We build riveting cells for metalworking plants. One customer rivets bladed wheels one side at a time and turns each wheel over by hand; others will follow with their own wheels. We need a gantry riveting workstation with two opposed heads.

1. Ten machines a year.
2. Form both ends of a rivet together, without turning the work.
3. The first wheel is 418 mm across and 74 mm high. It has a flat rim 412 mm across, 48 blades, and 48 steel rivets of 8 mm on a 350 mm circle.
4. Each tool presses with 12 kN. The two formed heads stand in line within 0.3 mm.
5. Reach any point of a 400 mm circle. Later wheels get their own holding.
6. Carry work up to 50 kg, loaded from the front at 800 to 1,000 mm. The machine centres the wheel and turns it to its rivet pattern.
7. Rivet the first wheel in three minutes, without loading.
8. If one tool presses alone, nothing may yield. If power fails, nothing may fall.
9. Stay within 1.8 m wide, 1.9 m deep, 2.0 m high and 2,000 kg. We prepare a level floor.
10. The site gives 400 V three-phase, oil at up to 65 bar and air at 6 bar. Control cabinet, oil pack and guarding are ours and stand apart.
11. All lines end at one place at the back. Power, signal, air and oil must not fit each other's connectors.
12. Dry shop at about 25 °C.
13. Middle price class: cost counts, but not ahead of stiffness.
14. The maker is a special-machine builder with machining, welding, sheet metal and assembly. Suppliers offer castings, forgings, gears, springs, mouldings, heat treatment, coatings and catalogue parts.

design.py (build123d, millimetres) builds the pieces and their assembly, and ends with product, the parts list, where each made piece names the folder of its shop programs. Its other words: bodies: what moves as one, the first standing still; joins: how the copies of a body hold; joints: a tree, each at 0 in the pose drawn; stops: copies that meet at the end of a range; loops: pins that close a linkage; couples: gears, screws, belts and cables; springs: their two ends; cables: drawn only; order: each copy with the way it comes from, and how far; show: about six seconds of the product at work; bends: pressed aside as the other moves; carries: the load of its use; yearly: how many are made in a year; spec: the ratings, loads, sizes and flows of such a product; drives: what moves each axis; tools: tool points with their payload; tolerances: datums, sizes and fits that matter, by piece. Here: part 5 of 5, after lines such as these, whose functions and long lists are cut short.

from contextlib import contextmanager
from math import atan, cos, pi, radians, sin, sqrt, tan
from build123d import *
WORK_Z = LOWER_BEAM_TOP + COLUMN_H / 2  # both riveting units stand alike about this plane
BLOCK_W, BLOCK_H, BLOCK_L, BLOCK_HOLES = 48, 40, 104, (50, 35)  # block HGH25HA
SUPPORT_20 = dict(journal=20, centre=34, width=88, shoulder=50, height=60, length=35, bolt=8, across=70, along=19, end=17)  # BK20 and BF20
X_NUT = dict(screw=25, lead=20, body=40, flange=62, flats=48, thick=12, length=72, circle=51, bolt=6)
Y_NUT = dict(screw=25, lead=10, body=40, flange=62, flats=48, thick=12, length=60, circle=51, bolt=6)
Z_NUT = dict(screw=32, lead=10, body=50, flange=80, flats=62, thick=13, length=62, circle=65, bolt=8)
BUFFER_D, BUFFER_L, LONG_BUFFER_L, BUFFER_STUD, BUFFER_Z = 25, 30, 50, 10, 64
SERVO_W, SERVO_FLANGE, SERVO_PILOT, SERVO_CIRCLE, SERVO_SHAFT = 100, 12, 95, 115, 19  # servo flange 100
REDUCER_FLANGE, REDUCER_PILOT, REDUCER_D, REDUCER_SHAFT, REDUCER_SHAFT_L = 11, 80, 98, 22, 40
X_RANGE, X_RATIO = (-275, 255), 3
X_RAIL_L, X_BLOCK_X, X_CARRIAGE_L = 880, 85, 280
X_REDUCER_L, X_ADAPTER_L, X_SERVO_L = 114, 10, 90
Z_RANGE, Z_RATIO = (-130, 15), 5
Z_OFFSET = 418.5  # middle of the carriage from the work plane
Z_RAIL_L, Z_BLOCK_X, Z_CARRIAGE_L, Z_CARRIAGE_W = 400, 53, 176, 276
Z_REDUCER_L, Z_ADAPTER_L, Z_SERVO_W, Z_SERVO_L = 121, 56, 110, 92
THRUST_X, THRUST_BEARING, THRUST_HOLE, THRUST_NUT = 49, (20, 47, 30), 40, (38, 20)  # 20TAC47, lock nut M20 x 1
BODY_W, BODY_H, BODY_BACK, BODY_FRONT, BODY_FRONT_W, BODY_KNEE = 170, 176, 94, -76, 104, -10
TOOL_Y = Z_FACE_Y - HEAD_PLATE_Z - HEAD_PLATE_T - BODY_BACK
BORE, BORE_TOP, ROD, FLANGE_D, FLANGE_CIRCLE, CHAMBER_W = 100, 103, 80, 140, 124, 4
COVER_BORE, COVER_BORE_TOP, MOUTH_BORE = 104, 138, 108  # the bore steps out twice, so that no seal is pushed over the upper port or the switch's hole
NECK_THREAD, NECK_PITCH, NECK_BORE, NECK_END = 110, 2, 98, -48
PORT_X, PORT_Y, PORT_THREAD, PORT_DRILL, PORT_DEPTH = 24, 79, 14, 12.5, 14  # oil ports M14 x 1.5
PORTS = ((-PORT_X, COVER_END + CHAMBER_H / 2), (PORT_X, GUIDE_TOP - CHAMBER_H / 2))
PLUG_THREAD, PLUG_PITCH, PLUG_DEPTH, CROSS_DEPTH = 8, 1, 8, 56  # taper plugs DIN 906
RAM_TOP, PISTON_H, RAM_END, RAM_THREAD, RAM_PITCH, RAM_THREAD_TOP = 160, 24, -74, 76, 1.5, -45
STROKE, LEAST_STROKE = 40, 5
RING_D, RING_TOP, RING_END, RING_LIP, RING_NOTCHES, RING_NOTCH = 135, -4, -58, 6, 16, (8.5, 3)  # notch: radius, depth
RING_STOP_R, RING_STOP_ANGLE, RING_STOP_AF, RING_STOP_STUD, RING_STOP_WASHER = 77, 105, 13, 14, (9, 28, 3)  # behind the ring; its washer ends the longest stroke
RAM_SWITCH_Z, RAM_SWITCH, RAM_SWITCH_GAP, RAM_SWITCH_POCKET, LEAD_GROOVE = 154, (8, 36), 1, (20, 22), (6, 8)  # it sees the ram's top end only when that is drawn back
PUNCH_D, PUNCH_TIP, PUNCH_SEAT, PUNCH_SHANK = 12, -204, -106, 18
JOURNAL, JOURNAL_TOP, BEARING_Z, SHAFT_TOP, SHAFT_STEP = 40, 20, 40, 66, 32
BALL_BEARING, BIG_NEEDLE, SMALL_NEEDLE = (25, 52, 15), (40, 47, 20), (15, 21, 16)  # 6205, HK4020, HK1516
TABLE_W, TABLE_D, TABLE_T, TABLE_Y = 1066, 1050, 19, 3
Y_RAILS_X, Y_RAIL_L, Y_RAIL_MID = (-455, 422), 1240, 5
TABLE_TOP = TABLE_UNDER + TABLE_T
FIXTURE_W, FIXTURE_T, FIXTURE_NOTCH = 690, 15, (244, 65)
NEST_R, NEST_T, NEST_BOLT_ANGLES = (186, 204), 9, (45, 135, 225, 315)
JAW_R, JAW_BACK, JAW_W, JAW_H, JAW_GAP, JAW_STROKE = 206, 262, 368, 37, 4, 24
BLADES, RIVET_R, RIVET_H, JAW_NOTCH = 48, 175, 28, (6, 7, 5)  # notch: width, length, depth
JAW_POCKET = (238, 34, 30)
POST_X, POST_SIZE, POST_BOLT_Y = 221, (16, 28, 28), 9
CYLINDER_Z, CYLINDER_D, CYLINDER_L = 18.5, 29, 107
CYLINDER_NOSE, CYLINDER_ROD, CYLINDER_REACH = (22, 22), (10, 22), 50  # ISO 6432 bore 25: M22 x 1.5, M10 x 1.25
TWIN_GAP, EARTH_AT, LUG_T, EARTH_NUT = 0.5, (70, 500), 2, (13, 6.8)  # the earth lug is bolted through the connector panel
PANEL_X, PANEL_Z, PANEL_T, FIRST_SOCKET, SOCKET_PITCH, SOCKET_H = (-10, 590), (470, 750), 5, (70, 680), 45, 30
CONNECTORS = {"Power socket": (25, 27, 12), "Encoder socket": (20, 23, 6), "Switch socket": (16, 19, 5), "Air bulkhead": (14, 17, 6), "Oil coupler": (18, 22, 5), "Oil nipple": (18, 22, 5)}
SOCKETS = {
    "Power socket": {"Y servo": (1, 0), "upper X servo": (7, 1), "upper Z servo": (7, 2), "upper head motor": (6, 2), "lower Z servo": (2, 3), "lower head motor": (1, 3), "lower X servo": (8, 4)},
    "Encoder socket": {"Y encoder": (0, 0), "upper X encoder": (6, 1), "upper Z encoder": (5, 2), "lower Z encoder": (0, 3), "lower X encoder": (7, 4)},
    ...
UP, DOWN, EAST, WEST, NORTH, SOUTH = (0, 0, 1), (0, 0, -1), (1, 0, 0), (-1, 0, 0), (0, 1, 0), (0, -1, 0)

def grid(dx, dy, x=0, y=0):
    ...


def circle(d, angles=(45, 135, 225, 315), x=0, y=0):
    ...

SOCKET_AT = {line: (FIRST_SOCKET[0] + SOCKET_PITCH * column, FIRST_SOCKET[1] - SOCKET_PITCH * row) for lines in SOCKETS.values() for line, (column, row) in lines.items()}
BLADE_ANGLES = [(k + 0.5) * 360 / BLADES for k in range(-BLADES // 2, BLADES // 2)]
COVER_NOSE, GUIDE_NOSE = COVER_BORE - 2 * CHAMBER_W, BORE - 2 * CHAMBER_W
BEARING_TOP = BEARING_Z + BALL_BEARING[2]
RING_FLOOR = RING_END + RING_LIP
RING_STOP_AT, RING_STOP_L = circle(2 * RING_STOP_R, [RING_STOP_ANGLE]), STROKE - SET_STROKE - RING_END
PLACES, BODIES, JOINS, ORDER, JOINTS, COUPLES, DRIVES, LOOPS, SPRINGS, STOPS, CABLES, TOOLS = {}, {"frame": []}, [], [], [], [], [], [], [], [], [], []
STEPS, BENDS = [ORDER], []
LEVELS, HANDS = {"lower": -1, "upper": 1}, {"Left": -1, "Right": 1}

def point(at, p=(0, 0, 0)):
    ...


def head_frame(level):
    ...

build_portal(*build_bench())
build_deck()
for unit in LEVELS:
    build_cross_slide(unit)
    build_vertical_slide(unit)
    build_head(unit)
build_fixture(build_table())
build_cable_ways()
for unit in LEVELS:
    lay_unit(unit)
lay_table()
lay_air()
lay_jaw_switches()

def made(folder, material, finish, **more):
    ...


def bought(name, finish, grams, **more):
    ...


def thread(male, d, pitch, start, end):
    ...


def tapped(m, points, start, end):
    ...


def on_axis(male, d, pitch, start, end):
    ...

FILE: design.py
def over_rivet(k):
    x, y = circle(2 * RIVET_R, [BLADE_ANGLES[k]])[0]
    return {"upper X": x, "lower X": x, "Y": TOOL_Y - TABLE_Y - y}


def rivet(count):
    """Both slides close in, both rams form the rivet's ends, and all draw back."""
    tip, under = Z_OFFSET - BODY_H / 2 + PUNCH_TIP - LEAST_STROKE, TABLE_TOP + FIXTURE_T + NEST_T - WORK_Z
    upper, lower = under + RIVET_H - tip + 0.2, -under - tip + 0.2
    both = lambda axis, value: {f"{level} {axis}": value for level in LEVELS}
    return [{"move": {"upper Z": upper, "lower Z": lower}, "seconds": 1.2 if count == 1 else 0.5},
            {"move": {**both("ram", LEAST_STROKE), **both("spindle", 720 * count)}, "seconds": 0.7},
            {"move": {**both("ram", 0), "upper Z": upper + 45, "lower Z": lower + 45}, "seconds": 0.5}]


S235, S355, C45, CRMO, MNCR, ALU, BRONZE = "mild steel S235", "structural steel S355", "steel C45", "alloy steel 42CrMo4", "case-hardening steel 16MnCr5", "aluminium 7075-T6", "phosphor bronze"
BENCH_PAINT, PORTAL_PAINT, GREY_PAINT, WHITE_PAINT = "#d9d6dc paint", "#58a89c paint", "#666668 paint", "#f4f4f4 paint"
X_GUIDE, Y_GUIDE, Z_GUIDE = (f"profile rail HGR25 x {length} with carriage blocks HGH25HA" for length in (X_RAIL_L, Y_RAIL_L, Z_RAIL_L))
X_SCREW, Y_SCREW, Z_SCREW = (f"ball screw {nut['screw']} x {nut['lead']} with flange nut, ends machined" for nut in (X_NUT, Y_NUT, Z_NUT))
X_GEAR, Z_GEAR = (f"planetary reducer, flange 100, ratio {ratio}:1, with clamp hub for the motor shaft" for ratio in (X_RATIO, Z_RATIO))
X_SERVO = "AC servo motor 1 kW 3.2 N m 3000 rpm 400 V with thermal protector, 100 square, flange FF115, 17-bit absolute encoder"
Y_SERVO = "AC servo motor 600 W 1.9 N m 3000 rpm 230 V with thermal protector, flange 60, 17-bit absolute encoder"
Z_SERVO = "AC servo motor 1.5 kW 4.8 N m 3000 rpm 400 V with thermal protector, 110 square, flange FF115, 17-bit absolute encoder, 24 V spring brake 8 N m"
HEAD_MOTOR = "three-phase induction motor 0.75 kW 5.1 N m 1400 rpm 400 V with thermal protector, IEC B5 flange FF115, shaft ordered cross-drilled"
CYLINDER = "double-acting air cylinder ISO 6432, bore 25, stroke 25, 6 bar, with two throttle elbows, magnetic piston and 24 V reed switch"
THRUST_PAIR = "sealed pair of ball screw support bearings 20TAC47, 60 degrees, 26 kN"
WORK = "customer's bladed wheel with its rivets"
BLOCK_THREADS = tapped(6, grid(*BLOCK_HOLES), BLOCK_H, BLOCK_H - 9)
reducer_threads = lambda length, depth: tapped(8, circle(SERVO_CIRCLE), 0, REDUCER_FLANGE) + tapped(8, circle(SERVO_CIRCLE), length, length - depth)
JAW_THREAD = [thread(False, CYLINDER_NOSE[0], 1.5, (JAW_BACK, 0, CYLINDER_Z), (JAW_POCKET[0], 0, CYLINDER_Z))]
PORT_THREADS = [thread(False, PORT_THREAD, 1.5, (x, PORT_Y, BODY_H), (x, PORT_Y, BODY_H - PORT_DEPTH)) for x, _ in PORTS]
PORT_THREADS += [thread(False, PLUG_THREAD, PLUG_PITCH, (x, BODY_BACK, z), (x, BODY_BACK - PLUG_DEPTH - 2, z)) for x, z in PORTS]
PORT_THREADS += [thread(False, RAM_SWITCH[0], 1, (0, BODY_BACK - RAM_SWITCH_POCKET[1], RAM_SWITCH_Z), (0, MOUTH_BORE / 2, RAM_SWITCH_Z))]
SOCKET_THREADS = [thread(False, CONNECTORS[piece][0], 1.5, (*SOCKET_AT[line], 0), (*SOCKET_AT[line], -PANEL_T)) for piece, lines in SOCKETS.items() for line in lines]
connector_thread = lambda piece: [on_axis(True, CONNECTORS[piece][0], 1.5, 0, -11)]
THRUST_THREAD = [thread(True, THRUST_BEARING[0], 1, (THRUST_X + THRUST_BEARING[2] - 1, 0, 0), (THRUST_X + SUPPORT_20["length"] + 20, 0, 0))]
STUD = [on_axis(True, 6, 1, 0, -BUFFER_STUD)]

product = {
    "name": "Gantry riveting machine with two opposed heads",
    "yearly": 10,
    "pieces": {
        "Floor sheet": made("floor_sheet", S235, "#404042 paint"),
        "Cross sill": made("cross_sill", S235, BENCH_PAINT),
        "Side sill": made("side_sill", S235, BENCH_PAINT),
        "Leg": made("leg", S235, BENCH_PAINT),
        "Post": made("post", S235, BENCH_PAINT),
        "Top tube": made("top_tube", S235, BENCH_PAINT),
        "Back tube": made("back_tube", S235, BENCH_PAINT),
        "Left side tube": made("left_side_tube", S235, BENCH_PAINT),
        "Right side tube": made("right_side_tube", S235, BENCH_PAINT),
        "Side stub": made("side_stub", S235, BENCH_PAINT),
        "Deck": made("deck", S235, GREY_PAINT),
        "Left deck corner": made("left_deck_corner", S235, GREY_PAINT),
        "Right deck corner": made("right_deck_corner", S235, GREY_PAINT),
        "Deck ledge": made("deck_ledge", S355, "#4a8f94 paint"),
        "Beam face": made("beam_face", S355, PORTAL_PAINT),
        "Upper beam back": made("upper_beam_back", S355, PORTAL_PAINT),
        "Lower beam back": made("lower_beam_back", S355, PORTAL_PAINT),
        "Beam web": made("beam_web", S355, PORTAL_PAINT),
        "Column side": made("column_side", S355, "#4a8f94 paint"),
        "Column face": made("column_face", S355, "#4a8f94 paint"),
        "X motor bracket": made("x_motor_bracket", C45, "#8a7358 paint"),
        "X end plate": made("x_end_plate", S235, "#57504f paint"),
        "X cheek": made("x_cheek", S235, "#237a1e paint"),
        "X carriage": made("x_carriage", C45, "blackened steel"),
        "X nut bracket": made("x_nut_bracket", C45, "blackened steel"),
        "X cover": made("x_cover", S235, "#858043 paint"),
        "X spacer": made("x_spacer", C45, "blackened steel"),
        "Drive riser": made("drive_riser", C45, "blackened steel"),
        "Thrust block": made("thrust_block", C45, "blackened steel"),
        "Bearing retainer": made("bearing_retainer", C45, "blackened steel"),
        "Switch flag": made("switch_flag", S235, "blackened steel"),
        "Z base": made("z_base", S355, "#e6e2e6 paint"),
        "Z drive plate": made("z_drive_plate", S235, GREY_PAINT),
        "Z tail plate": made("z_tail_plate", S355, GREY_PAINT),
        "Z motor plate": made("z_motor_plate", S235, WHITE_PAINT),
        "Z carriage": made("z_carriage", C45, "#7a6a55 paint"),
        "Z nut bracket": made("z_nut_bracket", C45, "blackened steel"),
        "Z cover": made("z_cover", S235, "#4cb8a2 paint"),
        "Z spacer": made("z_spacer", C45, "#a0704c paint"),
        "Head plate": made("head_plate", S355, "#8c4690 paint"),
        "Head body": made("head_body", ALU, "#cfcacf anodised aluminium", threads=PORT_THREADS),
        "Cylinder cover": made("cylinder_cover", ALU, "#cfcacf anodised aluminium"),
        "Ram guide": made("ram_guide", "cast iron", "blackened steel", threads=[on_axis(True, NECK_THREAD, NECK_PITCH, -4, NECK_END)]),
        "Ram": made("ram", CRMO, "chrome", threads=[on_axis(True, RAM_THREAD, RAM_PITCH, RAM_THREAD_TOP - 3, RAM_END)]),
        "Ram pin": made("ram_pin", CRMO, "steel"),
        "Stroke ring": made("stroke_ring", C45, "blackened steel", threads=[on_axis(False, NECK_THREAD, NECK_PITCH, RING_TOP, RING_FLOOR + 4)]),
        "Nose cap": made("nose_cap", C45, "copper", threads=[on_axis(False, RAM_THREAD, RAM_PITCH, RAM_THREAD_TOP - 1, RAM_END - 1)]),
        "Bearing sleeve": made("bearing_sleeve", C45, "steel"),
        "Eccentric shaft": made("eccentric_shaft", MNCR, "steel", threads=[on_axis(True, BALL_BEARING[0], 1.5, SHAFT_TOP, BEARING_TOP + 2)]),
        "Polygon shaft": made("polygon_shaft", CRMO, "steel"),
        "Drive sleeve": made("drive_sleeve", C45, "steel"),
        "Pinion": made("pinion", MNCR, "steel"),
        "Ring gear": made("ring_gear", CRMO, "steel"),
        "Pressure cup": made("pressure_cup", BRONZE, "bronze"),
        "Tool holder": made("tool_holder", "tool steel O1", "steel"),
        "Punch": made("punch", "tool steel O1", "steel"),
        "Holder spring": made("holder_spring", "spring steel", "steel"),
        "Y tail base": made("y_tail_base", S235, "blackened steel"),
        "Y drive base": made("y_drive_base", S235, "blackened steel"),
        "Y motor plate": made("y_motor_plate", S235, "#b4b4b6 paint"),
        "Y nut block": made("y_nut_block", C45, "blackened steel"),
        "Stop block": made("stop_block", S235, "blackened steel"),
        "Stop lug": made("stop_lug", S235, "blackened steel"),
        "Table flag": made("table_flag", S235, "blackened steel"),
        "Cross bar": made("cross_bar", S355, "blackened steel"),
        "Table": made("table", S235, WHITE_PAINT),
        "Fixture base": made("fixture_base", S235, "#f3efa8 paint"),
        "Nest": made("nest", "wear steel 450 HB", "blackened steel"),
        "Right jaw": made("jaw", C45, "#a4f0f4 paint", threads=JAW_THREAD),
        "Back jaw": made("jaw", C45, "#f8f8dc paint", threads=JAW_THREAD),
        "Left jaw": made("jaw", C45, "#bff0d2 paint", threads=JAW_THREAD),
        "Front jaw": made("jaw", C45, "#f2f5b0 paint", threads=JAW_THREAD),
        "Index pin": made("index_pin", MNCR, "blackened steel"),
        "Tee bar": made("tee_bar", BRONZE, "#7a3a26 bronze"),
        "Jaw stop": made("jaw_stop", S235, "#2f9a34 paint"),
        "Rod post": made("rod_post", C45, "blackened steel", threads=[thread(False, CYLINDER_ROD[0], 1.25, (POST_SIZE[0] / 2, 0, CYLINDER_Z), (-POST_SIZE[0] / 2, 0, CYLINDER_Z))]),
        "Cable comb": made("cable_comb", "aluminium 6061-T6", "black anodised aluminium"),
        "Cable guide": made("cable_guide", "aluminium 6061-T6", "black anodised aluminium"),
        "Comb cap": made("comb_cap", "aluminium 6061-T6", "black anodised aluminium"),
        "Guide cap": made("guide_cap", "aluminium 6061-T6", "black anodised aluminium"),
        "Cable arm": made("cable_arm", S235, PORTAL_PAINT),
        "Connector panel": made("connector_panel", S235, BENCH_PAINT, threads=SOCKET_THREADS),
        "Deck shim": bought("laminated steel shim washer 11 x 40 x 2, peelable", "steel", 18),
        "X rail": bought(X_GUIDE, "#8a8c94 steel", 2830),
        "Y rail": bought(Y_GUIDE, "#8a8c94 steel", 3980),
        "Z rail": bought(Z_GUIDE, "#8a8c94 steel", 1280),
        "X block": bought(X_GUIDE, "#3c3866 paint", 690, threads=BLOCK_THREADS),
        "Y block": bought(Y_GUIDE, "#3c3866 paint", 690, threads=BLOCK_THREADS),
        "Z block": bought(Z_GUIDE, "#3c3866 paint", 690, threads=BLOCK_THREADS),
        "X ball screw": bought(X_SCREW, "steel", 3000),
        "Y ball screw": bought(Y_SCREW, "steel", 3500),
        "Z ball screw": bought(Z_SCREW, "steel", 2000, threads=THRUST_THREAD),
        "X ball nut": bought(X_SCREW, "steel", 520),
        "Y ball nut": bought(Y_SCREW, "steel", 450),
        "Z ball nut": bought(Z_SCREW, "steel", 760),
        "BK20 support": bought("screw support BK20 with paired angular-contact bearings and lock nut", "blackened steel", 1000),
        "BK20 inner ring": bought("screw support BK20 with paired angular-contact bearings and lock nut", "steel", 200),
        "BF20 support": bought("screw support BF20 with floating ball bearing", "blackened steel", 600),
        "BF20 inner ring": bought("screw support BF20 with floating ball bearing", "steel", 50),
        "BK15 support": bought("screw support BK15 with paired angular-contact bearings and lock nut", "blackened steel", 480),
        "BK15 inner ring": bought("screw support BK15 with paired angular-contact bearings and lock nut", "steel", 110),
        "BF15 support": bought("screw support BF15 with floating ball bearing", "blackened steel", 370),
        "BF15 inner ring": bought("screw support BF15 with floating ball bearing", "steel", 30),
        "Thrust bearing inner ring": bought(THRUST_PAIR, "steel", 110),
        "Thrust bearing outer ring": bought(THRUST_PAIR, "steel", 160),
        "Thrust nut": bought("precision lock nut M20 x 1 with locking screws", "blackened steel", 120, threads=[on_axis(False, THRUST_BEARING[0], 1, 0, THRUST_NUT[1])]),
        "Slide coupling": bought("disc coupling 50 x 60 with clamp hubs, bores 17 and 22, 50 N m", "steel", 550),
        "Table coupling": bought("disc coupling 40 x 50 with clamp hubs, bores 12 and 14, 10 N m", "aluminium", 140),
        "X reducer": bought(X_GEAR, "#9a92cc paint", 2600, threads=reducer_threads(X_REDUCER_L, X_ADAPTER_L)),
        "X reducer output": bought(X_GEAR, "steel", 1100),
        "X reducer input": bought(X_GEAR, "steel", 350),
        "Z reducer": bought(Z_GEAR, "#8f9450 paint", 2900, threads=reducer_threads(Z_REDUCER_L, 14)),
        "Z reducer output": bought(Z_GEAR, "steel", 1100),
        "Z reducer input": bought(Z_GEAR, "steel", 350),
        "X servo": bought(X_SERVO, "#232325 paint", 2600),
        "X servo rotor": bought(X_SERVO, "steel", 1000),
        "Z servo": bought(Z_SERVO, "#232325 paint", 4200),
        "Z servo rotor": bought(Z_SERVO, "steel", 1300),
        "Y servo": bought(Y_SERVO, "#e4e4e8 paint", 1600),
        "Y servo rotor": bought(Y_SERVO, "steel", 600),
        "Head motor": bought(HEAD_MOTOR, "#1040d8 paint", 5600),
        "Head motor rotor": bought(HEAD_MOTOR, "steel", 2600),
        "Ball bearing inner ring": {"bought": "BEARING 6205"},
        "Ball bearing outer ring": {"bought": "BEARING 6205"},
        "Shaft needle bearing": bought("drawn-cup needle roller bearing HK4020", "steel", 50),
        "Pinion needle bearing": bought("drawn-cup needle roller bearing HK1516", "steel", 15),
        "Thrust washer": bought("hardened thrust washer AS1528", "steel", 3),
        "Spring pin": bought("slotted spring pin ISO 8752 4 x 24", "blackened steel", 2),
        "Lock nut": bought("bearing lock nut KM5, self-locking", "steel", 25, threads=[on_axis(False, BALL_BEARING[0], 1.5, 0, 7)]),
        "Ball joint ring": bought("spherical plain bearing GE8", "steel", 4),
        "Ball joint ball": bought("spherical plain bearing GE8", "steel", 4),
        "Punch magnet": bought("neodymium disc magnet 8 x 3, grade N35SH, rated to 150 C", "nickel", 1),
        "Piston seal": bought("hydraulic piston seal ISO 7425-1, 100 x 89 x 4.2, polyurethane slipper on an NBR ring", "black rubber", 7, material="rubber NBR"),
        "Guide band": bought("piston guide tape 5.5 x 1.5, bronze-filled PTFE, cut from the roll", "#7a5a3a plastic", 8, material="PTFE", flexible=True),
        "Bore seal": {"bought": "ORING 94x3.5", "material": "rubber NBR"},
        "Cover seal": {"bought": "ORING 98x3.5", "material": "rubber NBR"},
        "Rod seal": bought("hydraulic rod seal ISO 7425-2, 80 x 91 x 4.2, polyurethane slipper in an NBR ring", "black rubber", 6, material="rubber NBR"),
        "Rod wiper": bought("rod wiper 80 x 88 x 4, NBR", "black rubber", 4, material="rubber NBR"),
        "Nose boot": bought("rolling boot 12 x 34, FKM", "black rubber", 2, material="rubber FKM"),
        "Grease nipple": bought("flush grease nipple DIN 3405 A M6", "zinc steel", 2, threads=[on_axis(True, 6, 1, 0, -5)]),
        "Ram switch": bought("inductive proximity switch M8 x 1, 24 V PNP, range 1.5 mm, with lock nut", "nickel", 15, threads=[on_axis(True, RAM_SWITCH[0], 1, 0, -28)]),
        "Ring stop": bought("hexagon standoff M8 x 90, male and female, steel", "blackened steel", 100, threads=[on_axis(True, 8, 1.25, 0, -RING_STOP_STUD), on_axis(False, 8, 1.25, RING_STOP_L, RING_STOP_L - 16)]),
        "Stop washer": bought("large washer ISO 7094, 9 x 28 x 3", "blackened steel", 13),
        "Hot sign": bought("self-adhesive hot-surface sign ISO 7010 W017, side 50, rated to 150 C", "#f2c200 plastic", 1),
        "Head key": bought("parallel key DIN 6885 A 20 x 12 x 100", "steel", 180),
        "Port plug": bought("taper pipe plug DIN 906 M8 x 1, precoated with sealant", "zinc steel", 3, threads=[on_axis(True, PLUG_THREAD, PLUG_PITCH, 0, -PLUG_DEPTH)]),
        "Ring lock screw": bought("set screw M6 x 12 with brass tip", "blackened steel", 2, threads=[on_axis(True, 6, 1, 0, -12)]),
        "Hose fitting": bought("hydraulic hose end M14 x 1.5 with captive face seal ISO 9974, DN5, 100 bar", "zinc steel", 50, threads=[on_axis(True, PORT_THREAD, 1.5, 0, -11)]),
        "Oil coupler": bought("flat-face hydraulic coupler ISO 16028, female half, bulkhead M18 x 1.5, DN5, 250 bar", "zinc steel", 90, threads=connector_thread("Oil coupler")),
        "Oil nipple": bought("flat-face hydraulic coupler ISO 16028, male half, bulkhead M18 x 1.5, DN5, 250 bar", "zinc steel", 70, threads=connector_thread("Oil nipple")),
        "Air bulkhead": bought("push-in bulkhead union for 6 mm air tube, M14 x 1.5, 10 bar", "nickel", 25, threads=connector_thread("Air bulkhead")),
        "Power socket": bought("M23 power connector, 8 poles, 630 V 28 A, with a code pin set for its motor, panel thread M25 x 1.5, cable grip 8 to 13", "nickel", 90, threads=connector_thread("Power socket")),
        "Encoder socket": bought("M17 signal connector, 12 poles, keyed, panel thread M20 x 1.5, cable grip 5 to 8", "nickel", 45, threads=connector_thread("Encoder socket")),
        "Switch socket": bought("M12 connector, A-coded, 5 poles, 24 V, panel thread M16 x 1.5, cable grip 3 to 6", "nickel", 25, threads=connector_thread("Switch socket")),
        "Buffer": bought("polyurethane rubber buffer 25 x 30, 90 Shore A, with M6 stud", "black rubber", 28, threads=STUD),
        "Long buffer": bought("polyurethane rubber buffer 25 x 50, 90 Shore A, with M6 stud", "black rubber", 40, threads=STUD),
        "Inductive switch": bought("inductive proximity switch 24 V PNP, range 4 mm", "#202020 plastic", 25),
        "Large grommet": bought("rubber grommet 52 x 16", "black rubber", 10, material="rubber"),
        "Small grommet": bought("rubber grommet 16 x 13", "black rubber", 2, material="rubber"),
        "Slide grommet": bought("rubber grommet 16 x 19", "black rubber", 2, material="rubber"),
        "Deck grommet": bought("rubber grommet 24 x 27", "black rubber", 5, material="rubber"),
        "Air manifold": bought("push-in air manifold, two circuits of one inlet 6 and four outlets 4, 10 bar", "#202020 plastic", 20),
        "Junction box": bought("passive junction box, four M8 ports, 24 V", "#202020 plastic", 30),
        "Earth lug": bought("earth lug M8 for 10 mm2, tinned copper, serrated, on bare steel", "nickel", 8),
        "Earth nut": bought("hexagon nut ISO 4032 M8", "zinc steel", 5, threads=[on_axis(False, 8, 1.25, 0, EARTH_NUT[1])]),
        "Rod nut": {"bought": "ISO4035 M10x1.25"},
        "Jaw cylinder": bought(CYLINDER, "#e58ae0 paint", 200, threads=[thread(True, CYLINDER_NOSE[0], 1.5, (0, 0, 0), (-CYLINDER_NOSE[1], 0, 0))]),
        "Jaw cylinder rod": bought(CYLINDER, "chrome", 80, threads=[thread(True, CYLINDER_ROD[0], 1.25, (-CYLINDER_REACH, 0, 0), (CYLINDER_ROD[1] - CYLINDER_REACH, 0, 0))]),
        "Jaw switch": bought(CYLINDER, "#202020 plastic", 8),
        "Work wheel": bought(WORK, "#2e2a48 paint", 10400, prop=True),
        "Work ring": bought(WORK, "#f4a0a0 paint", 1200, prop=True),
        "Work inner ring": bought(WORK, "#e8e8e8 paint", 400, prop=True),
        "Work hub": bought(WORK, "steel", 1400, prop=True),
        "Work collar": bought(WORK, "#a254b4 paint", 400, prop=True),
        "Cap screw M4x12": {"bought": "ISO4762 M4x12"},
        "Cap screw M4x16": {"bought": "ISO4762 M4x16"},
        "Cap screw M4x20": {"bought": "ISO4762 M4x20"},
        "Cap screw M4x25": {"bought": "ISO4762 M4x25"},
        "Cap screw M5x16": {"bought": "ISO4762 M5x16"},
        "Cap screw M5x20": {"bought": "ISO4762 M5x20"},
        "Cap screw M5x30": {"bought": "ISO4762 M5x30"},
        "Cap screw M5x40": {"bought": "ISO4762 M5x40"},
        "Cap screw M6x20": {"bought": "ISO4762 M6x20"},
        "Cap screw M6x25": {"bought": "ISO4762 M6x25"},
        "Cap screw M6x30": {"bought": "ISO4762 M6x30"},
        "Cap screw M6x40": {"bought": "ISO4762 M6x40"},
        "Cap screw M6x45": {"bought": "ISO4762 M6x45"},
        "Cap screw M6x60": {"bought": "ISO4762 M6x60"},
        "Cap screw M8x20": {"bought": "ISO4762 M8x20"},
        "Cap screw M8x25": {"bought": "ISO4762 M8x25"},
        "Cap screw M8x30": {"bought": "ISO4762 M8x30"},
        "Cap screw M8x35": {"bought": "ISO4762 M8x35"},
        "Cap screw M8x40": {"bought": "ISO4762 M8x40"},
        "Cap screw M8x55": {"bought": "ISO4762 M8x55"},
        "Cap screw M8x70": {"bought": "ISO4762 M8x70"},
        "Cap screw M10x20": {"bought": "ISO4762 M10x20"},
        "Cap screw M10x25": {"bought": "ISO4762 M10x25"},
        "Cap screw M10x40": {"bought": "ISO4762 M10x40"},
        "Dowel 4x8": {"bought": "ISO2338 4x8"},

        "Dowel 4x20": {"bought": "ISO2338 4x20"},
        "Dowel 10x40": {"bought": "ISO2338 10x40"},
        "Dowel 12x30": {"bought": "ISO2338 12x30"},
        "Flat screw M4x12": {"bought": "ISO10642 M4x12"},
        "Flat screw M5x20": {"bought": "ISO10642 M5x20"},
        "Flat screw M5x25": {"bought": "ISO10642 M5x25"},
        "Flat screw M6x16": {"bought": "ISO10642 M6x16"},
        "Flat screw M6x25": {"bought": "ISO10642 M6x25"},
        "Flat screw M8x20": {"bought": "ISO10642 M8x20"},
        "Flat screw M8x25": {"bought": "ISO10642 M8x25"},
        "Flat screw M10x30": {"bought": "ISO10642 M10x30"},
        "Hex bolt M8x16": {"bought": "ISO4017 M8x16"},
        "Hex bolt M8x20": {"bought": "ISO4017 M8x20"},
    },
    "bodies": BODIES, "joins": JOINS, "joints": JOINTS, "stops": STOPS, "loops": LOOPS, "couples": COUPLES, "springs": SPRINGS, "bends": BENDS, "drives": DRIVES, "tools": TOOLS, "order": ORDER,
    # The control cabinet, the oil pack and the air valves stand apart; every line ends on the connector panel, in the socket that SOCKETS names.
    # The stop button and the cell's light curtain open a two-channel safety relay. It drops the safety contactor, the drives' safe torque off and the 24 V valve rail.
    # 400 V three-phase, from the cabinet's main switch and 32 A fuses through the safety contactor:
    #   X servos, 2 x 1 kW: servo drive 3.5 A, 10.5 A peak; cable "X servo" 4 x 1.5 mm2, "X encoder" 3 pairs
    #   Z servos, 2 x 1.5 kW: servo drive 5.4 A, limited to 10.3 A; cable "Z servo" 4 x 1.5 + 2 x 0.75 mm2 with the brake's cores, "Z encoder" 3 pairs
    #   head motors, 2 x 0.75 kW: contactor and motor switch 2.1 A; cable "head motor" 7 x 0.75 mm2, two cores for the thermal protector in the contactor's coil circuit
    #   oil pump, 1.5 kW: contactor and motor switch 3.5 A
    # 230 V, 10 A breaker, behind the same contactor: Y servo, 600 W: servo drive 3.5 A, 10.5 A peak; cable "Y servo" 4 x 1.5 mm2, "Y encoder" 3 pairs
    # 24 V DC valve rail, 6 A, through the safety relay, each coil on a controller output: 4/2 ram valve, forming-pressure valve and monitored dump valve, 1.3 A each;
    #   5/2 jaw valve and air exhaust valve, 0.2 A each. Without power the dump valve opens both rams' forward chambers to the tank, and the exhaust valve vents the jaws.
    # 24 V DC, 5 A, from the cabinet's supply: two Z brakes, 0.8 A each, on the drives' brake outputs; they close when the contactor drops;
    #   to controller inputs, 10 mA each: 15 inductive switches (home and two limits a slide) by one five-core cable a slide, two ram switches by their own leads,
    #   four jaw switches through the junction box, and the oil pack's pressure switch, which starts the forming time.
    # 5 V, 0.2 A each, from the servo drives: five encoders. Earth runs in every power cable to the motor's case, and by 10 mm2 to the lug on the connector panel.
    # Oil, relieved at 65 bar: two DN5 hoses a head from the one 4/2 valve, each head through a flow control valve. The rams close in at 8 bar, which the index pins hold with ease;
    #   43 bar follow when both punches bear, so that the forming forces cancel at the work.
    #   Nearest the heads, before all other valves, two back-pressure valves with free flow inward open at 1 bar and hold the rams' weight:
    #   one in the upper head's back line, one in the lower head's out line.
    # The controller moves X and Y only while both ram switches are made and both Z encoders read clear. It starts a rivet only with all four jaw switches made, and raises the lower tool only inside the nest.
    #   It opens the jaws only with the table right forward and the upper head parked 250 to one side.
    # Air, 6 bar: two 6 mm tubes from the 5/2 valve to the manifold under the table, and two 4 mm tubes to each jaw; the four jaws shut and open together.
    "cables": CABLES,
    "show": [
        {"move": {"front jaw": -JAW_STROKE, **over_rivet(12)}, "seconds": 1.1},
        *rivet(1),
        {"move": over_rivet(7), "seconds": 0.6},
        *rivet(2),
        {"move": {"upper Z": 0, "lower Z": 0}, "seconds": 0.7},
        {"move": {"Y": -100, "upper X": 175, "lower X": 175}, "seconds": 1.1},
    ],
    "tolerances": {"together": [["Table", "Fixture base"], ["Z base", "X carriage"], ["Z base", "Z tail plate"], ["Fixture base", "Tee bar"], ["Z carriage", "Z spacer"]]},
    "carries": [{"on": ["Nest-1"], "newtons": 500}],
    "spec": {
        "grams": 1700000,
        "volts": 400,
        "loads": [{"on": f"Punch-{k + 1}", "newtons": 12000, "way": [0, 0, side]} for k, side in enumerate(LEVELS.values())] + [{"on": "Nest-1", "newtons": 12000, "way": DOWN}],  # the last: one ram alone
        "flows": [{"of": "oil", "bar": 65, "bore": 5, "in": point(head_frame(level), (x, PORT_Y, BODY_H + 25)), "out": point(head_frame(level), (0, -(BORE + COVER_NOSE) / 4, z))}
                  for level in LEVELS for x, z in PORTS],
    },
}
